We keep losing orders from packing and small-assembly cells that pick little flat parts: shims, glass blanks, plastic covers, all smooth and airtight, in mixed outlines. I'd like a multi-cup vacuum gripper for a robot arm, in two sizes. The single lifts 0.5 kg and the double 1 kg, with the face fully covered and a straight lift. The same tools must also hold a part only 15 mm square and 20 g, lying square to the tool anywhere on the face, with the rest of the face open to the air. Some cells turn such light parts over after the pick, and they mustn't drop.

The cell supplies 60 to 80 kPa of vacuum from an ejector that draws 60 L/min of free air, through up to 3 m of 6 x 4 mm tube, and a puff of air to let go. No cable to the wrist. The tool goes on a flat plate, often larger than the tool, with four M4 screws at 30 x 18 mm that need 6 mm of full thread. Air connection included, keep the single within 50 x 55 mm and 80 g, and the double within 50 x 85 mm and 150 g. Neither may add more than 30 mm to the arm's length. Expect ordinary workshop dust.

Our customers run these cells themselves and pay for the repairs. So the face that wears has to be changed in the cell in five minutes with one hand tool, mustn't go on the wrong way, and is sold as a spare that fits both sizes. Plan for 1,500 singles, 1,500 doubles and 1,500 spares a year, at a middle price. We have CNC turning and milling and an assembly bench, and regular suppliers for castings, sheet metal, plastic and rubber mouldings, plating and anodising, and catalogue pneumatics.

## Design

## What the small part asks of the face

Full cover is the easy case: 0.5 kg weighs 4.9 N. The 15 mm square sets the cup spacing. A cup with a 3.5 mm lip seals only if its centre lies in the inner 15 - 3.5 = 11.5 mm. At 6 mm pitch that window can hold one place, and a fixing screw may occupy it. At 4.5 x 4.1 mm it always holds at least two by two places. The screws stand too far apart for two to fall in it, so at least three cups remain.

A pad of 42 x 30 mm takes 9 x 7 places. Four go to screws, which leaves 59 cups. A lip seals on 3 mm: 7.07 mm² x 0.06 MPa = 0.42 N, or 25 N a pad.

## Keeping vacuum with most cups open

The double has 118 cups on one small ejector.

| Choice | Option | Result |
|---|---|---|
| Open cups | Fixed 0.2 mm orifices | About 0.26 L/min each at 60 kPa, 31 L/min for the double; an ejector has little flow left at that depth |
| | **A ball valve behind each cup** | Open cups shut themselves, with no cable |
| Opening the valve | Springs | 118 tiny springs, whose force must match a very small air flow |
| | **Gravity, cups down** | Nothing to adjust; picking is limited to cups down |
| Cups | Separate bought cups | A nipple each, and 59 to change |
| | **One moulded field** | Four screws to change |
| Double's face | One 42 x 60 pad | A second mould and a second spare |
| | **Two 42 x 30 pads** | One spare fits both; 6,000 pads a year from one set of moulds |
| Valves | In the wearing pad | Every spare carries 59 balls and close-fitting pockets |
| | **In a metal plate behind it** | They stay when a pad is changed and can be cleaned with the pad off; seat wear needs a life test |

## The valve: ball play and a deliberate leak

A 1.5 mm stainless ball weighs 0.134 mN. Over its 1.77 mm² that is 76 Pa, which drives air past it at about 11 m/s. The pocket is 1.65 H10, so the gap is at most 0.48 mm² (at 1.69 mm). With a flow factor of 0.62 the ball lifts at 0.20 L/min, and 118 valves need about 24 L/min. I estimate that the ejector draws 30 L/min from an open double through 3 m of tube. A play of 0.3 mm would need 38 L/min and fail.

The 118° drill point is the seat, and the ball touches it on a 0.77 mm circle. The 0.6 mm throat is 0.2 mm off centre, so it reaches 0.5 mm from the axis, past the circle's 0.39 mm, and notches it. A shut valve therefore bleeds an estimated 0.04 L/min, or 5 L/min for the double. This matters when a cup lands late or the wrist turns over and the ball falls on its seat. The space behind a lip is about 12 mm³, and the bleed takes 670 mm³/s, so the cup empties in under 0.1 s.

The open ball rests on a stud, 0.71 mm from its seat. A 0.5 mm slot through the stud lets air past it both ways, so the release puff can reach every cup.

## The pad: soft cups on a stiff cover

Silicone is moulded onto a plastic cover, bonds to it and fills 36 key holes of 1.4 mm. The silicone lines the cover's underside and forms a bead round each valve and each screw. The cover's rim and feet stand on the metal, so the beads are squeezed by 0.2 mm and no further. I estimate 125 N of bead force a pad. Four M2 screws at 0.05 N m give about 100 N each: 400 N when new, against 125 + 33 = 158 N with the cups' pull at 80 kPa. What creep leaves of it has yet to be worked out. Under each head that is 100 N / 5.3 mm² = 19 MPa on the plastic. A 1 mm crown stiffens the cover.

The rows are staggered by 1 mm, so a pad has a right way round. Two dowels a pad stand 4.4 mm proud of the valve plate. A reversed pad rests on them with solid blockers, and its screws, which reach 3.7 mm below the cover, end 0.7 mm short of the threads while it lies level. Rocked 4° on the dowels, two of them reach (0.7 mm over 9.8 mm), and rocked 6° the other way the other two do (0.7 mm over 6.6 mm), so a stop must be added on each side of the dowels' line.

## The base: port, chamber and a flat bracket

The air collects in a chamber 1 mm deep, with a well 6 mm wide that meets the port. A G1/8 thread, 9.7 mm across, would take nearly all of a 10 mm base, so the port is M6. The fitting's hexagon is 13.6 mm over its corners, and on an axis 5 mm up it would hang 1.8 mm below the base. A mounting face raised by 2 mm clears it by a nominal 0.2 mm at any angle.

A 1 mm O-ring seals the rim and a 0.8 mm O-ring each body screw, both squeezed 25 %. The wall inside the rim groove is 0.15 mm lower than the outer lip, which keeps the outermost throats open.

## Materials and processes

| Piece | Material | Process | What it asks of the shape |
|---|---|---|---|
| Single and double base | Aluminium 6061-T6 | Milled from bar in three set-ups | Features on back, front and port end only; chamber corners of R1.1 for a 2 mm cutter |
| Single and double valve plate | Aluminium 6061-T6 | Milled and drilled in two set-ups | Seats are plain drill points; M2 threads run right through |
| Ball cover | PBT-GF30 | Injection moulded | Outline and crown taper 1° each way from the parting line; the material is stiff and bears the silicone's cure |
| Cup sheet | Self-bonding silicone, 50 Shore A | Pressed onto the cover | Lips fold to leave the mould through the necks |

At 1,500 of each a year I don't pay for casting dies, since the groove, pockets and threads need cutting anyway. A steel valve plate would add about 50 g to the double and break its limit.

Bought: balls, nitrile O-rings, 1.5 x 14 dowels, M2 screws and an M6 push-in fitting for the 6 mm tube. That tube is the only line to the tool.

## Assembly and pad change

1. Bond the dowels into the valve plate.
2. Lay the O-rings in the base and lower the plate; the dowels allow one way round.
3. Drive the M2 x 12 body screws from the back with threadlocker, then fit the air fitting.
4. With the tool cups up, put a ball in each pocket.
5. Lower each pad over its dowels and tighten four M2 x 10 screws.

For a pad change the arm turns the tool cups up. The balls then lie about 0.7 mm below the plate's face and stay in. The spare includes its cover, and its silicone grips its own four screws.

## Check against the brief

| Target | Verdict |
|---|---|
| 0.5 kg and 1 kg, straight lift | Met by calculation: 25 N a pad at 60 kPa against 4.9 N; I expect about 18 N on real surfaces |
| 15 mm, 20 g part anywhere | At least three cups, 1.3 N against 0.2 N; shutting of the open valves to be tested |
| Light parts turned over | To be tested; relies on the bleed, which dust can block |
| Given ejector and tube | To be tested: 24 L/min needed, about 30 estimated |
| Release by a puff | To be tested |
| No cable | Met |
| Flat plate, four M4 | Thread: 6 mm full if the tap's lead stays within 7.8 - 0.3 - 6 = 1.5 mm. Hexagon: 0.2 mm clear, not shown with tolerances; the port's height needs one |
| Single 50 x 55, double 50 x 85 mm | Met: 42 x 45.7 and 42 x 75.7 mm |
| 30 mm added length | Met: 24.5 mm |
| 80 g and 150 g | Met by estimate: 70 g and 130 g |
| Pad change | One screwdriver: met if the arm can turn the tool cups up. Wrong way round: can't seat, but open until the two added stops are in. Five minutes: to be tested |
| One spare for both | Met; on the double the two soft faces touch, with no gap between them |
| Dust | To be tested: air enters the valves unfiltered, past a radial gap under 0.1 mm, and the bleed slit at the notch is only about 0.01 mm high; a coarser bleed or a filter must be worked out before release |
| Middle price | Not costed; needs quotes for the moulds and for 1,500 x 177 = 265,500 pockets a year |

Weak spots still open:
- A pad taken off cups down drops its balls. I have to ask the buyer whether every arm can turn cups up; if not, the valve plate needs a ball retainer.
- Work that leaks more than about 0.06 L/min a cup may shut the valves over it; the brief names only airtight parts.
- The pocket size is critical, so every pocket is gauged.
- The beads bow the cover by an estimated 0.03 mm, nearly 0.06 mm after creep, out of 0.2 mm of squeeze. A strip of valves and a trial pad come first.

design.py (build123d, millimetres) builds the pieces and their assembly, and ends with product, the parts list, where each made piece names the folder of its shop programs. Its other words: bodies: what moves as one, the first standing still; joins: how the copies of a body hold; joints: a tree, each at 0 in the pose drawn; holds_by: the pair that keeps a setting, or hand, or load; loose: taken away before the rest moves; stops: copies that meet at the end of a range; order: each copy with the way it comes from, and how far; show: about six seconds of the product at work; stands: false if it is held, hung or bolted down; mounted: what a wall, door or bench holds; beside: lies by the product; part_of: the larger machine; carries: the load of its use; yearly: how many are made in a year; spec: the ratings, loads, sizes and flows of such a product; tools: tool points with their payload; tolerances: datums, sizes and fits that matter, by piece.

FILE: design.py
"""Multi-cup vacuum grippers for a robot arm: a double, a single and a spare pad. Each cup has its own self-closing ball valve."""
import math

from build123d import *


# Pad and its field of cups
PAD_L = 42
PAD_W = 30
CORNER = 1.5  # upright corners of all layers
COLUMNS = 9
ROWS = 7
PITCH_X = 4.5
PITCH_Y = 4.1
STAGGER = 1  # between one row and the next
SCREW_COLUMN = 3  # the pad screws take the place of these cups, counted from the middle
SCREW_ROW = 2

# Cup sheet: self-bonding silicone, moulded onto the ball cover and keyed through it
SHEET_T = 3
SHEET_EDGE = 0.7
CUP_H = 2.5
CUP_D = 3.5
CUP_NECK_D = 2.5
CUP_NECK_H = 1.3
CUP_LIP = 0.25
CUP_DEPTH = 0.9
CUP_HOLE = 1  # runs on through the cover
COLLAR_D, COLLAR_H = 5.4, 0.4  # raised ring round each screw head
COLLAR_EDGE = 0.2
HEAD_SINK = 0.1  # of a seated screw, below the top of its collar
HEAD_GRIP = 0.2  # the collar's hole is this much under the head, and seals on it
WEB_T = 0.7  # the silicone that runs through the keys and lines the cover's underside
BEAD_ROOT_W, BEAD_TIP_W = 0.45, 0.25  # a ring on the web seals round each valve and each screw
BEAD_SQUEEZE = 0.2  # the beads are drawn free, this far below the cover's feet
SCREW_GRIP = 0.3  # the web's hole is this much under the screw, and keeps it in a loose pad

# Ball cover: its rim and feet stand on the valve plate, so neither the screws nor a pick can crush the beads
COVER_T = 3
COVER_DRAFT = 1
COVER_PLAY = 0.2  # under the pad's size, so that two moulded covers lie side by side
COVER_RIM = 0.8
WEB_RECESS = 1.2  # in the underside
CROWN_H, CROWN_INSET = 1, 1  # a raised field inside the sheet stiffens the cover
KEY_D = 1.4  # holes between the cups, which the silicone fills
STOP_D, STOP_TIP_D = 2.2, 1.9  # the open ball rests on this stud
BYPASS_W = 0.5  # a slot through the stud lets the air past the resting ball
BOSS_D, BOSS_TOP_D = 5, 4.4  # seat of a screw head
FOOT_D, FOOT_BORE, FOOT_SLOT = 5, 3.4, 1.2  # ring under each boss, slotted to let the silicone in
BLOCKER_D = 2  # a pad that is turned half round stands on the dowels with these

# Valve plate
PLATE_T = 4
EDGE_BREAK = 0.15
THREAD_BREAK = 0.1  # at the mouths of the M2 threads, inside their seals
BALL_D = 1.5
POCKET_D, POCKET_FIT = 1.65, "H10"  # the gap round the ball sets the flow that shuts the valve
POCKET_DEPTH = 1.8  # to the start of the seat
SEAT_ANGLE = 118  # the seat is the drill's point
THROAT_D = 0.6
BLEED_OFFSET = 0.2  # the throat is off centre and notches the ball's line of contact, so a shut valve still bleeds
DOWEL_D, DOWEL_L = 1.5, 14  # ISO 2338
DOWEL_HOLE = 1.55  # retaining compound holds the dowel and seals its hole
DOWEL_PROUD = 4.4  # more than a pad screw reaches, so that a pad the wrong way round can't be screwed on
DOWEL_SLIP = 1.8  # its holes in the base and the pad
DOWEL_ROOM = 0.3  # over its tip

# Chamber seals: O-rings of NBR 70, drawn free and squeezed by 25 % when the metal layers meet
RIM_CORD = 1
RIM_RING_BORE = {1: 40, 2: 58}  # by the number of pads; stretched 1 to 3 % round the groove's inner wall
GROOVE_W, GROOVE_DEPTH = 1.3, 0.75
GROOVE_LIP, GROOVE_WALL = 0.5, 0.5  # outside and inside the groove
WALL_DROP = 0.15  # the inner wall is lower than the lip and leaves the outer throats open
POST_CORD = 0.8  # ring round each body screw
POST_D = 4.8  # stands in the chamber and bears the valve plate at each body screw
POST_RECESS_D, POST_RECESS_DEPTH = 3.9, 0.6

# Base
BASE_T = 10
BACK_CHAMFER = 0.3
LAND_H, LAND_INSET = 2, 2  # the mounting face is raised, so that a flat flange clears the fitting's hexagon at any angle
CHAMBER_DEPTH = 1
CHAMBER_CORNER = 1.1
WELL_W = 6
WELL_X = {1: 0, 2: -6}
WELL_FLOOR = 1.5
PORT_WALL = 7
PORT_Z = 5
PORT_X = {1: 0, 2: -7.5}
PORT_D, PORT_PITCH = 6, 1  # ISO metric M6 port
PORT_THREAD_DEPTH, PORT_DEPTH = 10, 11.5  # tapped and drilled
DOWEL_HOLE_DEPTH = 6.2
MOUNT_D, MOUNT_PITCH = 4, 0.7  # ISO metric M4 for the arm's bracket
MOUNT_DEPTH = 7.8  # to the tap's tip, for 6 of full thread
MOUNT_DRILL_DEPTH = 9
MOUNT_X, MOUNT_Y = 30, 18
DRILL_POINT = 140
LEAD_IN = 0.3  # at the mouths of holes

# Screws: ISO metric M2, in threads that run right through the valve plate.
# Body screws take 0.15 N m and threadlocker; pad screws take 0.05 N m, and the silicone's grip locks them.
SCREW_D, SCREW_PITCH = 2, 0.4
SCREW_CLEAR = 2.2
PAD_SCREW_L = 10
PAD_HEAD_D = 3.6  # ISO 7046 allows 3.5 to 3.8
PAD_HEAD_RIM = 0.3
RECESS_L, RECESS_W, RECESS_DEPTH = 2.6, 0.6, 1.1
BODY_SCREW_L = 12  # ISO 4762
BODY_SCREW_ENTRY = 3.4  # into the valve plate
BODY_HEAD_D, BODY_HEAD_H, BODY_KEY = 3.8, 2, 1.5
COUNTERBORE_D = 4.2

# Push-in fitting for 6 mm tube; lengths count from the face of the base
TUBE_D = 6
FITTING_THREAD_L = 4.5
FITTING_BORE = 3
FITTING_TUBE_STOP = 2
WASHER_D, WASHER_T = 8, 0.3  # the fitting's own seal, drawn as squeezed
FITTING_NECK_D = 8
HEX_FLATS, HEX_CORNERS = 12, 13.6
HEX_FROM, HEX_TO = 2.3, 9
BARREL_D, BARREL_TO = 11.7, 10.8
GUIDE_D, GUIDE_TO = 10, 12.4
RELEASE_D, RELEASE_T, RELEASE_TO = 11.8, 1.3, 15.7
RELEASE_HUB_D = 10.4
RELEASE_STEM_D, RELEASE_STEM_FROM = 7.9, 8.5
RELEASE_STROKE = 1
FITTING_PLAY = 0.1  # round the tube and the sleeve's stem

# Worked out from the sizes above
PAD_Z = BASE_T + PLATE_T  # the top of the valve plate; the heights in a pad count from here
CROWN_Z = COVER_T + CROWN_H
WEB_Z = WEB_RECESS - WEB_T
COLLAR_Z = COVER_T + SHEET_T + COLLAR_H
HEAD_Z = COLLAR_Z - HEAD_SINK  # top of a pad screw
HEAD_APEX_Z = HEAD_Z - PAD_HEAD_RIM - PAD_HEAD_D / 2  # point of the head's 90 degree cone
PAD_HEAD_H = PAD_HEAD_RIM + (PAD_HEAD_D - SCREW_D) / 2
HEAD_HOLE_R = (PAD_HEAD_D - HEAD_GRIP) / 2
BOSS_Z = HEAD_APEX_Z + HEAD_HOLE_R
BODY_SEAT_Z = BASE_T + BODY_SCREW_ENTRY - BODY_SCREW_L
RIM = GROOVE_LIP + GROOVE_W + GROOVE_WALL  # from the outside to the chamber
LIP_Z = PAD_Z + COVER_T + SHEET_T + CUP_H
POINT_SLOPE = math.tan(math.radians(90 - DRILL_POINT / 2))
SEAT_SLOPE = math.tan(math.radians(90 - SEAT_ANGLE / 2))
SEAT_APEX = POCKET_DEPTH + POCKET_D / 2 * SEAT_SLOPE  # below the top of the valve plate
BALL_SHUT_Z = PAD_Z - SEAT_APEX + BALL_D / 2 / math.sin(math.radians(SEAT_ANGLE / 2))
BALL_LIFT = round(PAD_Z - math.sqrt(BALL_D**2 - BYPASS_W**2) / 2 - BALL_SHUT_Z, 2)

GRID = [(i, j) for j in range(-(ROWS // 2), ROWS // 2 + 1) for i in range(-(COLUMNS // 2), COLUMNS // 2 + 1)]
PLACES = {(i, j): (i * PITCH_X + (STAGGER if j % 2 else -STAGGER) / 2, j * PITCH_Y) for i, j in GRID}
PAD_SCREWS = [at for (i, j), at in PLACES.items() if (abs(i), abs(j)) == (SCREW_COLUMN, SCREW_ROW)]
CUPS = [at for at in PLACES.values() if at not in PAD_SCREWS]
# Dowels and body screws stand in the gaps between three valves: half a pitch along an even row, and this far off it
GAP_Y = 1.6
DOWEL_COLUMN = 3.5
POST_COLUMN = {1: 1.5, 2: 2.5}
POST_ROWS = {1: (GAP_Y - 2 * PITCH_Y, 2 * PITCH_Y - GAP_Y), 2: (-PAD_W / 2 - GAP_Y, 0, PAD_W / 2 + GAP_Y)}
DOWELS = [(side * DOWEL_COLUMN * PITCH_X - STAGGER / 2, GAP_Y) for side in (-1, 1)]
BLOCKERS = [(x, -y) for x, y in DOWELS]
MOUNTS = [(i * MOUNT_X / 2, j * MOUNT_Y / 2) for i in (-1, 1) for j in (-1, 1)]
# A key stands between each four cups where no boss, dowel or blocker does
KEYS = [at for at in [((i + 0.5) * PITCH_X, (j + 0.5) * PITCH_Y) for i, j in GRID if (i + 1, j + 1) in GRID]
        if all(math.dist(at, other) > (BOSS_D + KEY_D) / 2 for other in PAD_SCREWS) and all(math.dist(at, other) > BLOCKER_D for other in DOWELS + BLOCKERS)]

DOUBLE_AT = (0, 0, LAND_H)
SINGLE_AT = (-49.5, -19, LAND_H)
SPARE_SCREW_PROUD = 0.6  # the spare's screws stick in the silicone, short of their seats
SPARE_AT = (-52, 34.5, PAD_SCREW_L - HEAD_Z - SPARE_SCREW_PROUD)

UP = (Align.CENTER, Align.CENTER, Align.MIN)
DOWN = (Align.CENTER, Align.CENTER, Align.MAX)


def pad_centres(pads):
    return [(k - (pads - 1) / 2) * PAD_W for k in range(pads)]


def on_pads(places, pads):
    """The places of one pad, repeated for each pad of a gripper."""
    return [(x, y + centre) for centre in pad_centres(pads) for x, y in places]


def body_screws(pads):
    return [(side * POST_COLUMN[pads] * PITCH_X - (STAGGER + BLEED_OFFSET) / 2, y) for side in (-1, 1) for y in POST_ROWS[pads]]


def turned(profile):
    """A solid of revolution about Z from (radius, z) points."""
    with BuildPart() as solid:
        with BuildSketch(Plane.XZ) as section:
            Polygon(*profile, align=None)
        revolve(section.sketch, Axis.Z)
    return solid.part


def rim_outline(pads, inset):
    """A line round the chamber, this far inside the base's outline."""
    with BuildSketch() as outline:
        RectangleRounded(PAD_L - 2 * inset, pads * PAD_W - 2 * inset, CHAMBER_CORNER + RIM - inset)
    return outline.sketch


def land_outline(pads):
    with BuildSketch() as outline:
        RectangleRounded(PAD_L - 2 * LAND_INSET, pads * PAD_W - 2 * LAND_INSET, CORNER)
    return outline.sketch


def web_outline():
    with BuildSketch() as outline:
        RectangleRounded(PAD_L - COVER_PLAY - 2 * COVER_RIM, PAD_W - COVER_PLAY - 2 * COVER_RIM, CORNER - COVER_RIM)
    return outline.sketch


def pad_dowel_hole():
    """Through the web and the cover, with a lead-in, and a little way into the sheet."""
    mouth, top = (DOWEL_SLIP + LEAD_IN) / 2, DOWEL_PROUD + DOWEL_ROOM
    return turned([(0, 0), (mouth, 0), (mouth, WEB_RECESS), (DOWEL_SLIP / 2, WEB_RECESS + LEAD_IN), (DOWEL_SLIP / 2, top), (0, top)])


def make_ball_cover():
    boss = turned([(0, CROWN_Z), (BOSS_D / 2, CROWN_Z), (BOSS_TOP_D / 2, BOSS_Z), (0, BOSS_Z)])
    with BuildPart() as ball_stop:
        add(turned([(0, 0), (STOP_TIP_D / 2, 0), (STOP_D / 2, WEB_Z), (STOP_D / 2, WEB_RECESS), (0, WEB_RECESS)]))
        Box(STOP_D + BYPASS_W, BYPASS_W, WEB_RECESS, align=UP, mode=Mode.SUBTRACT)
    with BuildPart() as cover:
        with BuildSketch(Plane.XY.offset(COVER_T)):
            RectangleRounded(PAD_L - COVER_PLAY, PAD_W - COVER_PLAY, CORNER)
        extrude(amount=-COVER_T, taper=COVER_DRAFT)
        with BuildSketch(Plane.XY.offset(COVER_T)):
            RectangleRounded(PAD_L - 2 * CROWN_INSET, PAD_W - 2 * CROWN_INSET, CORNER)
        extrude(amount=CROWN_H, taper=COVER_DRAFT)
        extrude(web_outline(), amount=WEB_RECESS, mode=Mode.SUBTRACT)
        with BuildSketch():
            with Locations(*PAD_SCREWS):
                Circle(FOOT_D / 2)
                Circle(FOOT_BORE / 2, mode=Mode.SUBTRACT)
                Rectangle(FOOT_D + FOOT_SLOT, FOOT_SLOT, mode=Mode.SUBTRACT)
            with Locations(*BLOCKERS):
                Circle(BLOCKER_D / 2)
        extrude(amount=WEB_RECESS)
        with Locations(*PAD_SCREWS):
            add(boss)
        with Locations(*[(x, y, BOSS_Z) for x, y in PAD_SCREWS]):
            CounterSinkHole(SCREW_CLEAR / 2, HEAD_HOLE_R, counter_sink_angle=90)
        with Locations(*CUPS):
            Cylinder(CUP_HOLE / 2, CROWN_Z, align=UP, mode=Mode.SUBTRACT)
            add(ball_stop.part)
        with Locations(*KEYS):
            Cylinder(KEY_D / 2, CROWN_Z, align=UP, mode=Mode.SUBTRACT)
        with Locations(*DOWELS):
            add(pad_dowel_hole(), mode=Mode.SUBTRACT)
    return cover.part


def make_cup_sheet():
    face = COVER_T + SHEET_T
    top, bead_r, bead_flank = face + CUP_H, STOP_D / 2, (BEAD_ROOT_W - BEAD_TIP_W) / 2
    cup = turned([(0, face), (CUP_NECK_D / 2, face), (CUP_NECK_D / 2, face + CUP_NECK_H), (CUP_D / 2, top),
                  (CUP_D / 2 - CUP_LIP, top), (CUP_HOLE / 2, top - CUP_DEPTH), (0, top - CUP_DEPTH)])
    bead = turned([(bead_r, WEB_Z), (bead_r + bead_flank, -BEAD_SQUEEZE), (bead_r + bead_flank + BEAD_TIP_W, -BEAD_SQUEEZE), (bead_r + BEAD_ROOT_W, WEB_Z)])
    grip_r = (SCREW_D - SCREW_GRIP) / 2
    screw_hole = turned([(0, 0), (grip_r, 0), (grip_r, WEB_RECESS), (HEAD_HOLE_R, WEB_RECESS), (HEAD_HOLE_R, COLLAR_Z), (0, COLLAR_Z)])
    cover = make_ball_cover()
    with BuildPart() as sheet:
        with BuildSketch(Plane.XY.offset(COVER_T)):
            RectangleRounded(PAD_L, PAD_W, CORNER)
        extrude(amount=SHEET_T)
        fillet(sheet.edges().group_by(Axis.Z)[-1], SHEET_EDGE)
        with Locations(*[(x, y, face) for x, y in PAD_SCREWS]):
            Cylinder(COLLAR_D / 2, COLLAR_H, align=UP)
        fillet(sheet.edges().group_by(Axis.Z)[-1], COLLAR_EDGE)
        with BuildSketch(Plane.XY.offset(WEB_Z)):
            add(web_outline())
        extrude(amount=COVER_T - WEB_Z)
        with Locations(*PAD_SCREWS):
            add(screw_hole, mode=Mode.SUBTRACT)
        with Locations(*DOWELS):
            add(pad_dowel_hole(), mode=Mode.SUBTRACT)
        with Locations(*CUPS):
            add(cup)
            Cylinder(CUP_HOLE / 2, top, align=UP, mode=Mode.SUBTRACT)
        add(cover, mode=Mode.SUBTRACT)
        with Locations(*CUPS, *PAD_SCREWS):
            add(bead)
    return sheet.part


def valve_plate(pads):
    pocket = turned([(0, PLATE_T - SEAT_APEX), (POCKET_D / 2, PLATE_T - POCKET_DEPTH), (POCKET_D / 2, PLATE_T), (0, PLATE_T)])
    with BuildPart() as valve:
        add(pocket)
        with Locations((-BLEED_OFFSET, 0)):
            Cylinder(THROAT_D / 2, PLATE_T - POCKET_DEPTH, align=UP)
    with BuildPart() as plate:
        with BuildSketch():
            RectangleRounded(PAD_L, pads * PAD_W, CORNER)
        extrude(amount=PLATE_T)
        chamfer(plate.edges().filter_by(Plane.XY), EDGE_BREAK)
        with Locations(*on_pads(CUPS, pads)):
            add(valve.part, mode=Mode.SUBTRACT)
        with Locations(*[(x, y, PLATE_T) for x, y in on_pads(DOWELS, pads)]):
            CounterSinkHole(DOWEL_HOLE / 2, DOWEL_HOLE / 2 + EDGE_BREAK, counter_sink_angle=90)
        with Locations(*[(x, y, PLATE_T) for x, y in on_pads(PAD_SCREWS, pads)]):
            CounterSinkHole(SCREW_D / 2, SCREW_D / 2 + THREAD_BREAK, counter_sink_angle=90)
        with Locations(*[Plane((x, y, 0), z_dir=(0, 0, -1)) for x, y in body_screws(pads)]):
            CounterSinkHole(SCREW_D / 2, SCREW_D / 2 + THREAD_BREAK, counter_sink_angle=90)
    return plate.part


def make_single_valve_plate():
    return valve_plate(1)


def make_double_valve_plate():
    return valve_plate(2)


def rim_ring(pads):
    path = rim_outline(pads, GROOVE_LIP + GROOVE_W - RIM_CORD / 2).wire()
    with BuildPart() as ring:
        with BuildSketch(Plane(path @ 0, z_dir=path % 0)):
            Circle(RIM_CORD / 2)
        sweep(path=path)
    return ring.part


def make_single_o_ring():
    return rim_ring(1)


def make_double_o_ring():
    return rim_ring(2)


def make_screw_o_ring():
    with BuildPart() as ring:
        Torus((SCREW_D + POST_CORD) / 2, POST_CORD / 2)
    return ring.part


def tapped_hole(diameter, pitch, tapped, drilled):
    core_r = (diameter - pitch) / 2
    return turned([(0, 0), (diameter / 2 + LEAD_IN, 0), (diameter / 2, LEAD_IN), (diameter / 2, tapped), (core_r, tapped), (core_r, drilled), (0, drilled + core_r * POINT_SLOPE)])


def base(pads):
    width = pads * PAD_W
    mount, port = tapped_hole(MOUNT_D, MOUNT_PITCH, MOUNT_DEPTH, MOUNT_DRILL_DEPTH), tapped_hole(PORT_D, PORT_PITCH, PORT_THREAD_DEPTH, PORT_DEPTH)
    floor, dowel_foot = BASE_T - CHAMBER_DEPTH, BASE_T - DOWEL_HOLE_DEPTH
    dowel_hole = turned([(0, dowel_foot - DOWEL_SLIP / 2 * POINT_SLOPE), (DOWEL_SLIP / 2, dowel_foot), (DOWEL_SLIP / 2, floor - LEAD_IN), (DOWEL_SLIP / 2 + LEAD_IN, floor), (0, floor)])
    lip, groove, chamber = (rim_outline(pads, inset) for inset in (GROOVE_LIP, GROOVE_LIP + GROOVE_W, RIM))
    with BuildPart() as body:
        with BuildSketch():
            RectangleRounded(PAD_L, width, CORNER)
        extrude(amount=BASE_T)
        chamfer(body.edges().group_by(Axis.Z)[0], BACK_CHAMFER)
        chamfer(body.edges().group_by(Axis.Z)[-1], EDGE_BREAK)
        extrude(land_outline(pads), amount=-LAND_H)
        chamfer(body.edges().group_by(Axis.Z)[0], BACK_CHAMFER)
        for outline, depth in ((lip, WALL_DROP), (lip - groove, GROOVE_DEPTH), (chamber, CHAMBER_DEPTH)):
            with BuildSketch(Plane.XY.offset(BASE_T)):
                add(outline)
            extrude(amount=-depth, mode=Mode.SUBTRACT)
        with Locations(*[(x, y, BASE_T) for x, y in body_screws(pads)]):
            Cylinder(POST_D / 2, CHAMBER_DEPTH, align=DOWN)
            Cylinder(POST_RECESS_D / 2, POST_RECESS_DEPTH, align=DOWN, mode=Mode.SUBTRACT)
        with BuildSketch(Plane.XY.offset(WELL_FLOOR)):
            with Locations((WELL_X[pads], 0)):
                SlotOverall(width - 2 * PORT_WALL, WELL_W, rotation=90)
        extrude(amount=BASE_T, mode=Mode.SUBTRACT)
        with Locations(Plane((PORT_X[pads], -width / 2, PORT_Z), z_dir=(0, 1, 0))):
            add(port, mode=Mode.SUBTRACT)
        with Locations(*[Plane((x, y, -LAND_H), z_dir=(0, 0, -1)) for x, y in body_screws(pads)]):
            CounterBoreHole(SCREW_CLEAR / 2, COUNTERBORE_D / 2, LAND_H + BODY_SEAT_Z)
        with Locations(*[(x, y, -LAND_H) for x, y in MOUNTS]):
            add(mount, mode=Mode.SUBTRACT)
        with Locations(*on_pads(DOWELS, pads)):
            add(dowel_hole, mode=Mode.SUBTRACT)
    return body.part


def make_single_base():
    return base(1)


def make_double_base():
    return base(2)


def make_ball():
    with BuildPart() as ball:
        Sphere(BALL_D / 2)
    return ball.part


def make_dowel():
    with BuildPart() as dowel:
        Cylinder(DOWEL_D / 2, DOWEL_L, align=UP)
        chamfer(dowel.edges().filter_by(GeomType.CIRCLE), DOWEL_D / 10)
    return dowel.part


def make_pad_screw():
    tip = SCREW_PITCH / 2
    blank = turned([(0, -PAD_SCREW_L), (SCREW_D / 2 - tip, -PAD_SCREW_L), (SCREW_D / 2, tip - PAD_SCREW_L), (SCREW_D / 2, -PAD_HEAD_H),
                    (PAD_HEAD_D / 2, -PAD_HEAD_RIM), (PAD_HEAD_D / 2, 0), (0, 0)])
    with BuildPart() as screw:
        add(blank)
        with BuildSketch(Plane.XZ, Plane.YZ):
            Polygon((-RECESS_L / 2, 0), (-RECESS_W / 2, -RECESS_DEPTH), (RECESS_W / 2, -RECESS_DEPTH), (RECESS_L / 2, 0), align=None)
        extrude(amount=RECESS_W / 2, both=True, mode=Mode.SUBTRACT)
    return screw.part


def make_body_screw():
    with BuildPart() as screw:
        Cylinder(BODY_HEAD_D / 2, BODY_HEAD_H, align=UP)
        Cylinder(SCREW_D / 2, BODY_SCREW_L, align=DOWN)
        ends = screw.edges().filter_by(GeomType.CIRCLE).sort_by(Axis.Z)
        chamfer([ends[0], ends[-1]], SCREW_PITCH / 2)
        with BuildSketch(Plane.XY.offset(BODY_HEAD_H)):
            RegularPolygon(BODY_KEY / 2, 6, major_radius=False)
        extrude(amount=-BODY_HEAD_H / 2, mode=Mode.SUBTRACT)
    return screw.part


def make_fitting_body():
    bevel = (HEX_CORNERS - BARREL_D) / 2
    tip, crimp = PORT_PITCH / 2, (BARREL_D - GUIDE_D) / 4
    blank = turned([(0, -FITTING_THREAD_L), (PORT_D / 2 - tip, -FITTING_THREAD_L), (PORT_D / 2, tip - FITTING_THREAD_L), (PORT_D / 2, WASHER_T),
                    (FITTING_NECK_D / 2, WASHER_T), (FITTING_NECK_D / 2, HEX_FROM - bevel), (BARREL_D / 2, HEX_FROM), (HEX_CORNERS / 2, HEX_FROM + bevel / 2),
                    (HEX_CORNERS / 2, HEX_TO - bevel / 2), (BARREL_D / 2, HEX_TO), (BARREL_D / 2, BARREL_TO - crimp), (BARREL_D / 2 - crimp, BARREL_TO),
                    (GUIDE_D / 2 - crimp, BARREL_TO), (GUIDE_D / 2 - crimp, BARREL_TO + crimp), (GUIDE_D / 2, BARREL_TO + crimp), (GUIDE_D / 2, GUIDE_TO), (0, GUIDE_TO)])
    stem_r, stem_floor = (RELEASE_STEM_D + FITTING_PLAY) / 2, RELEASE_STEM_FROM - RELEASE_STROKE
    tube_r = TUBE_D / 2 + FITTING_PLAY
    bore = turned([(0, -FITTING_THREAD_L), (FITTING_BORE / 2, -FITTING_THREAD_L), (FITTING_BORE / 2, FITTING_TUBE_STOP), (tube_r, FITTING_TUBE_STOP),
                   (tube_r, stem_floor), (stem_r, stem_floor), (stem_r, GUIDE_TO), (0, GUIDE_TO)])
    with BuildPart() as body:
        add(blank)
        with BuildSketch(Plane.XY.offset(-FITTING_THREAD_L)):
            RegularPolygon(HEX_FLATS / 2, 6, major_radius=False)
        extrude(amount=FITTING_THREAD_L + GUIDE_TO, mode=Mode.INTERSECT)
        add(bore, mode=Mode.SUBTRACT)
    return body.part


def make_fitting_sleeve():
    tube_r, under = TUBE_D / 2 + FITTING_PLAY, RELEASE_TO - RELEASE_T
    hub_foot = GUIDE_TO + RELEASE_STROKE
    blank = turned([(tube_r, RELEASE_STEM_FROM), (RELEASE_STEM_D / 2, RELEASE_STEM_FROM), (RELEASE_STEM_D / 2, hub_foot), (RELEASE_HUB_D / 2, hub_foot),
                    (RELEASE_HUB_D / 2, under), (RELEASE_D / 2, under), (RELEASE_D / 2, RELEASE_TO), (tube_r, RELEASE_TO)])
    with BuildPart() as sleeve:
        add(blank)
        fillet(sleeve.edges().filter_by(GeomType.CIRCLE).group_by(Axis.Z)[-1], LEAD_IN)
    return sleeve.part


def make_fitting_washer():
    with BuildPart() as washer:
        with BuildSketch():
            Circle(WASHER_D / 2)
            Circle(PORT_D / 2, mode=Mode.SUBTRACT)
        extrude(amount=WASHER_T)
    return washer.part


GRIPPERS = ((DOUBLE_AT, 2), (SINGLE_AT, 1))


def on_grippers(places, z):
    """Points of both grippers, the double first: places(pads) at height z above the back face."""
    return [(at[0] + x, at[1] + y, at[2] + z) for at, pads in GRIPPERS for x, y in places(pads)]


BALLS_AT = on_grippers(lambda pads: on_pads(CUPS, pads), BALL_SHUT_Z)
PORTS_AT = on_grippers(lambda pads: [(PORT_X[pads], -pads * PAD_W / 2)], PORT_Z)

if __name__ == "__main__":
    double, single = Location(DOUBLE_AT), Location(SINGLE_AT)
    spare = Location(SPARE_AT, (0, 0, 180))
    fitted = [Location(at) for at in on_grippers(lambda n: on_pads([(0, 0)], n), PAD_Z)]
    pads = [*fitted, spare]
    ports = [Location(at, (90, 0, 0)) for at in PORTS_AT]
    sheet, cover, screw_ring = make_cup_sheet(), make_ball_cover(), make_screw_o_ring()
    ball, dowel, pad_screw, body_screw = make_ball(), make_dowel(), make_pad_screw(), make_body_screw()
    fitting, sleeve, washer = make_fitting_body(), make_fitting_sleeve(), make_fitting_washer()
    assembly = Compound(children=[
        double * make_double_base(),  # Double base-1
        double * Pos(Z=BASE_T - GROOVE_DEPTH + RIM_CORD / 2) * make_double_o_ring(),  # Double O-ring-1
        double * Pos(Z=BASE_T) * make_double_valve_plate(),  # Double valve plate-1
        single * make_single_base(),  # Single base-1
        single * Pos(Z=BASE_T - GROOVE_DEPTH + RIM_CORD / 2) * make_single_o_ring(),  # Single O-ring-1
        single * Pos(Z=BASE_T) * make_single_valve_plate(),  # Single valve plate-1
        *[Location(at) * screw_ring for at in on_grippers(body_screws, BASE_T - POST_RECESS_DEPTH + POST_CORD / 2)],  # Screw O-ring
        *[Location(at, (180, 0, 0)) * body_screw for at in on_grippers(body_screws, BODY_SEAT_Z)],  # Body screw
        *[Location(at) * dowel for at in on_grippers(lambda n: on_pads(DOWELS, n), PAD_Z + DOWEL_PROUD - DOWEL_L)],  # Dowel
        *[Location(at) * ball for at in BALLS_AT],  # Ball
        *[pad * cover for pad in pads],  # Ball cover
        *[pad * sheet for pad in pads],  # Cup sheet
        *[pad * Pos(x, y, HEAD_Z) * pad_screw for pad in fitted for x, y in PAD_SCREWS],  # Pad screw
        *[spare * Pos(x, y, HEAD_Z + SPARE_SCREW_PROUD) * pad_screw for x, y in PAD_SCREWS],  # Pad screw
        *[port * fitting for port in ports],  # Fitting body
        *[port * sleeve for port in ports],  # Fitting sleeve
        *[port * washer for port in ports],  # Fitting washer
    ])


def copies(name, first, last):
    return [f"{name}-{k}" for k in range(first, last + 1)]


def of_pad(name, pad):
    """The screws of one pad."""
    return copies(name, (pad - 1) * len(PAD_SCREWS) + 1, pad * len(PAD_SCREWS))


PER_PAD = len(CUPS)
BALL_NUMBERS = range(1, len(BALLS_AT) + 1)
SPARE_SCREWS = of_pad("Pad screw", 4)


def valve_plate_of(ball):
    return "Double valve plate-1" if ball <= 2 * PER_PAD else "Single valve plate-1"


def valves(lift, chosen=lambda x: True):
    return {f"valve {k}": lift for k in BALL_NUMBERS if chosen(CUPS[(k - 1) % PER_PAD][0])}


def pad_steps(pad):
    return {"group": f"pad {pad}", "steps": [{"put": [f"Ball cover-{pad}"]}, {"put": [f"Cup sheet-{pad}"], "from": [0, 0, 1], "travel": 10}]}


def gripper_steps(name, unit, dowels, screws, balls, pads):
    return [
        {"put": [f"{name} base-1"]},
        {"put": [f"{name} O-ring-1", *copies("Screw O-ring", *screws)], "from": [0, 0, 1], "travel": 10},
        {"group": f"{name} plate", "steps": [
            {"put": [f"{name} valve plate-1"]},
            {"put": copies("Dowel", *dowels), "from": [0, 0, 1], "travel": 15}]},
        {"put": [f"@{name} plate"], "from": [0, 0, 1], "travel": 15},
        {"put": copies("Body screw", *screws), "from": [0, 0, -1], "travel": 20},
        {"put": [f"Fitting {part}-{unit}" for part in ("body", "sleeve", "washer")], "from": [0, -1, 0], "travel": 15},
        {"put": copies("Ball", *balls), "from": [0, 0, 1], "travel": 8},
        *[step for pad in pads for step in (
            pad_steps(pad),
            {"put": [f"@pad {pad}"], "from": [0, 0, 1], "travel": 15},
            {"put": of_pad("Pad screw", pad), "from": [0, 0, 1], "travel": 15})]]


# Supply: vacuum of 60 to 80 kPa from the robot cell's ejector, which draws 60 l/min of free air, through up to 3 m of 6 x 4 tube. The tool has no electric part.
# An open cup shuts its ball at 0.2 l/min or less, so this supply shuts all valves of the double at once.
# A shut valve bleeds 0.04 l/min, the whole double 5 l/min. So a covered cup is emptied within 0.1 s and stays so even with its ball on the seat:
# when it lands late, when the arm jerks, or when the wrist turns over. Blow-off lifts every ball. Pads are changed cups up, so that none falls out.
# At 60 kPa a covered cup holds about 0.3 N and a pad 18 N. The beads press with 0.8 MPa, 125 N a pad, against the screws' 400 N, and bow the cover by under 0.06.
PAYLOAD_PER_PAD = 0.5  # kg
FITTING = "push-in pneumatic fitting M6, 6 mm tube, straight, for vacuum and to 10 bar"
ALUMINIUM = {"material": "aluminium 6061-T6", "finish": "aluminium"}
product = {
    "name": "Multi-cup vacuum grippers: double, single and spare pad",
    "yearly": 1500,  # of each of the three items, which are sold apart and not as a set
    "pieces": {
        "Double base": {"folder": "double_base", **ALUMINIUM},
        "Single base": {"folder": "single_base", **ALUMINIUM},
        "Double valve plate": {"folder": "double_valve_plate", **ALUMINIUM},
        "Single valve plate": {"folder": "single_valve_plate", **ALUMINIUM},
        "Ball cover": {"folder": "ball_cover", "material": "PBT-GF30", "finish": "black plastic"},
        "Cup sheet": {"folder": "cup_sheet", "material": "silicone", "finish": "#2585e6 rubber"},
        **{f"{name} O-ring": {"bought": f"O-ring {RIM_RING_BORE[pads]} x {RIM_CORD}, NBR 70", "material": "rubber NBR", "finish": "black rubber"} for name, pads in (("Double", 2), ("Single", 1))},
        "Screw O-ring": {"bought": f"ORING {SCREW_D}x{POST_CORD}", "material": "rubber NBR"},
        "Ball": {"bought": f"BALL {BALL_D}", "material": "stainless steel 420"},
        "Dowel": {"bought": f"ISO2338 {DOWEL_D}x{DOWEL_L}"},
        "Body screw": {"bought": f"ISO4762 M{SCREW_D}x{BODY_SCREW_L}"},
        "Pad screw": {"bought": f"countersunk screw M{SCREW_D} x {PAD_SCREW_L}, cross recess, ISO 7046", "material": "stainless steel 304", "finish": "stainless steel", "grams": 0.22,
                      "threads": [{"male": True, "d": SCREW_D, "pitch": SCREW_PITCH, "from": [0, 0, -PAD_HEAD_H], "to": [0, 0, -PAD_SCREW_L]}]},
        "Fitting body": {"bought": FITTING, "material": "brass", "finish": "nickel", "grams": 7.5,
                         "threads": [{"male": True, "d": PORT_D, "pitch": PORT_PITCH, "from": [0, 0, 0], "to": [0, 0, -FITTING_THREAD_L]}]},
        "Fitting sleeve": {"bought": FITTING, "material": "pom", "finish": "black plastic", "grams": 0.35},
        "Fitting washer": {"bought": FITTING, "material": "rubber NBR", "finish": "black rubber", "grams": 0.02},
    },
    "bodies": {
        "frame": ["Double base-1", "Single base-1"],
        **{f"ball {k}": [f"Ball-{k}"] for k in BALL_NUMBERS},
        **{f"sleeve {k}": [f"Fitting sleeve-{k}"] for k in (1, 2)},
        "spare pad": ["Ball cover-4", "Cup sheet-4", *SPARE_SCREWS],
    },
    "joins": [
        *[[dowel, "Double valve plate-1", "glue"] for dowel in copies("Dowel", 1, 4)],
        *[[dowel, "Single valve plate-1", "glue"] for dowel in copies("Dowel", 5, 6)],
        *[[f"Cup sheet-{pad}", f"Ball cover-{pad}", "overmould"] for pad in range(1, 5)],
        *[[screw, "Cup sheet-4", "press"] for screw in SPARE_SCREWS],
    ],
    "joints": [
        *[{"name": f"valve {k}", "type": "slide", "on": "frame", "moves": f"ball {k}", "at": at, "axis": [0, 0, 1], "range": [0, BALL_LIFT], "holds_by": "load"}
          for k, at in enumerate(BALLS_AT, 1)],
        # A finger presses the sleeve in; the grab ring inside the fitting springs it back
        *[{"name": f"release {k}", "type": "slide", "on": "frame", "moves": f"sleeve {k}", "at": [x, y - GUIDE_TO, z], "axis": [0, 1, 0], "range": [0, RELEASE_STROKE], "holds_by": "hand"}
          for k, (x, y, z) in enumerate(PORTS_AT, 1)],
        {"name": "take spare", "type": "slide", "on": "frame", "moves": "spare pad", "at": SPARE_AT, "axis": [0, 0, 1], "range": [0, PAD_W], "loose": True},
    ],
    "stops": [
        *[{"joint": f"valve {k}", "at": 0, "between": [f"Ball-{k}", valve_plate_of(k)]} for k in BALL_NUMBERS],
        *[{"joint": f"valve {k}", "at": BALL_LIFT, "between": [f"Ball-{k}", f"Ball cover-{(k - 1) // PER_PAD + 1}"]} for k in BALL_NUMBERS],
        *[{"joint": f"release {k}", "at": RELEASE_STROKE, "between": [f"Fitting sleeve-{k}", f"Fitting body-{k}"]} for k in (1, 2)],
    ],
    "order": [
        *gripper_steps("Double", 1, dowels=(1, 4), screws=(1, 6), balls=(1, 2 * PER_PAD), pads=(1, 2)),
        {"group": "single", "steps": gripper_steps("Single", 2, dowels=(5, 6), screws=(7, 10), balls=(2 * PER_PAD + 1, 3 * PER_PAD), pads=(3,))},
        {"put": ["@single"], "from": [0, 0, 1], "travel": 30},
        {"group": "spare", "steps": [*pad_steps(4)["steps"], {"put": SPARE_SCREWS, "from": [0, 0, 1], "travel": 15}]},
        {"put": ["@spare"], "from": [0, 0, 1], "travel": 15},
    ],
    "show": [
        {"move": valves(BALL_LIFT), "seconds": 1},  # no vacuum: every valve is open
        {"move": valves(0, lambda x: x > 0), "seconds": 1.2},  # vacuum on a part that covers the left half: the open cups shut
        {"move": valves(BALL_LIFT), "seconds": 1},  # blow-off lets the part go
        {"move": valves(0), "seconds": 1.2},  # vacuum with no part: all shut
        {"move": {"release 1": RELEASE_STROKE, "release 2": RELEASE_STROKE}, "seconds": 0.7},  # a pressed sleeve lets its tube go
        {"move": {"release 1": 0, "release 2": 0}, "seconds": 0.7},
    ],
    "tools": [{"on": f"Cup sheet-{pad}", "at": [x, y, z + LIP_Z], "payload_kg": count * PAYLOAD_PER_PAD} for pad, ((x, y, z), count) in zip((1, 3), GRIPPERS)],
    "carries": [{"on": [f"Cup sheet-{pad}"], "newtons": round(9.81 * PAYLOAD_PER_PAD), "way": [0, 0, 1]} for pad in (1, 2, 3)],
    "stands": False,
    "mounted": ["Double base-1", "Single base-1"],
    "beside": SPARE_SCREWS,
    "part_of": "robot arm",
    "tolerances": {f"{name} valve plate": {"features": [{"at": [x + POCKET_D / 2, y, PLATE_T - POCKET_DEPTH / 2], "size": POCKET_FIT} for x, y in on_pads(CUPS, pads)]}
                   for name, pads in (("Double", 2), ("Single", 1))},
    "spec": {
        "grams": 210,
        # From the first cup to the double's fitting; all other cups are alike. The 0.8 bar are below ambient, not above
        "flows": [{"of": "air", "bar": 0.8, "bore": THROAT_D, "in": [*BALLS_AT[0][:2], LAND_H + LIP_Z - CUP_DEPTH], "out": [PORT_X[2], -PAD_W - GUIDE_TO, LAND_H + PORT_Z],
                   "open": {"valve 1": BALL_LIFT}, "shut": {"valve 1": 0}}],
        "mates": [["Double base-1", "M4"], ["Single base-1", "M4"]],
    },
}
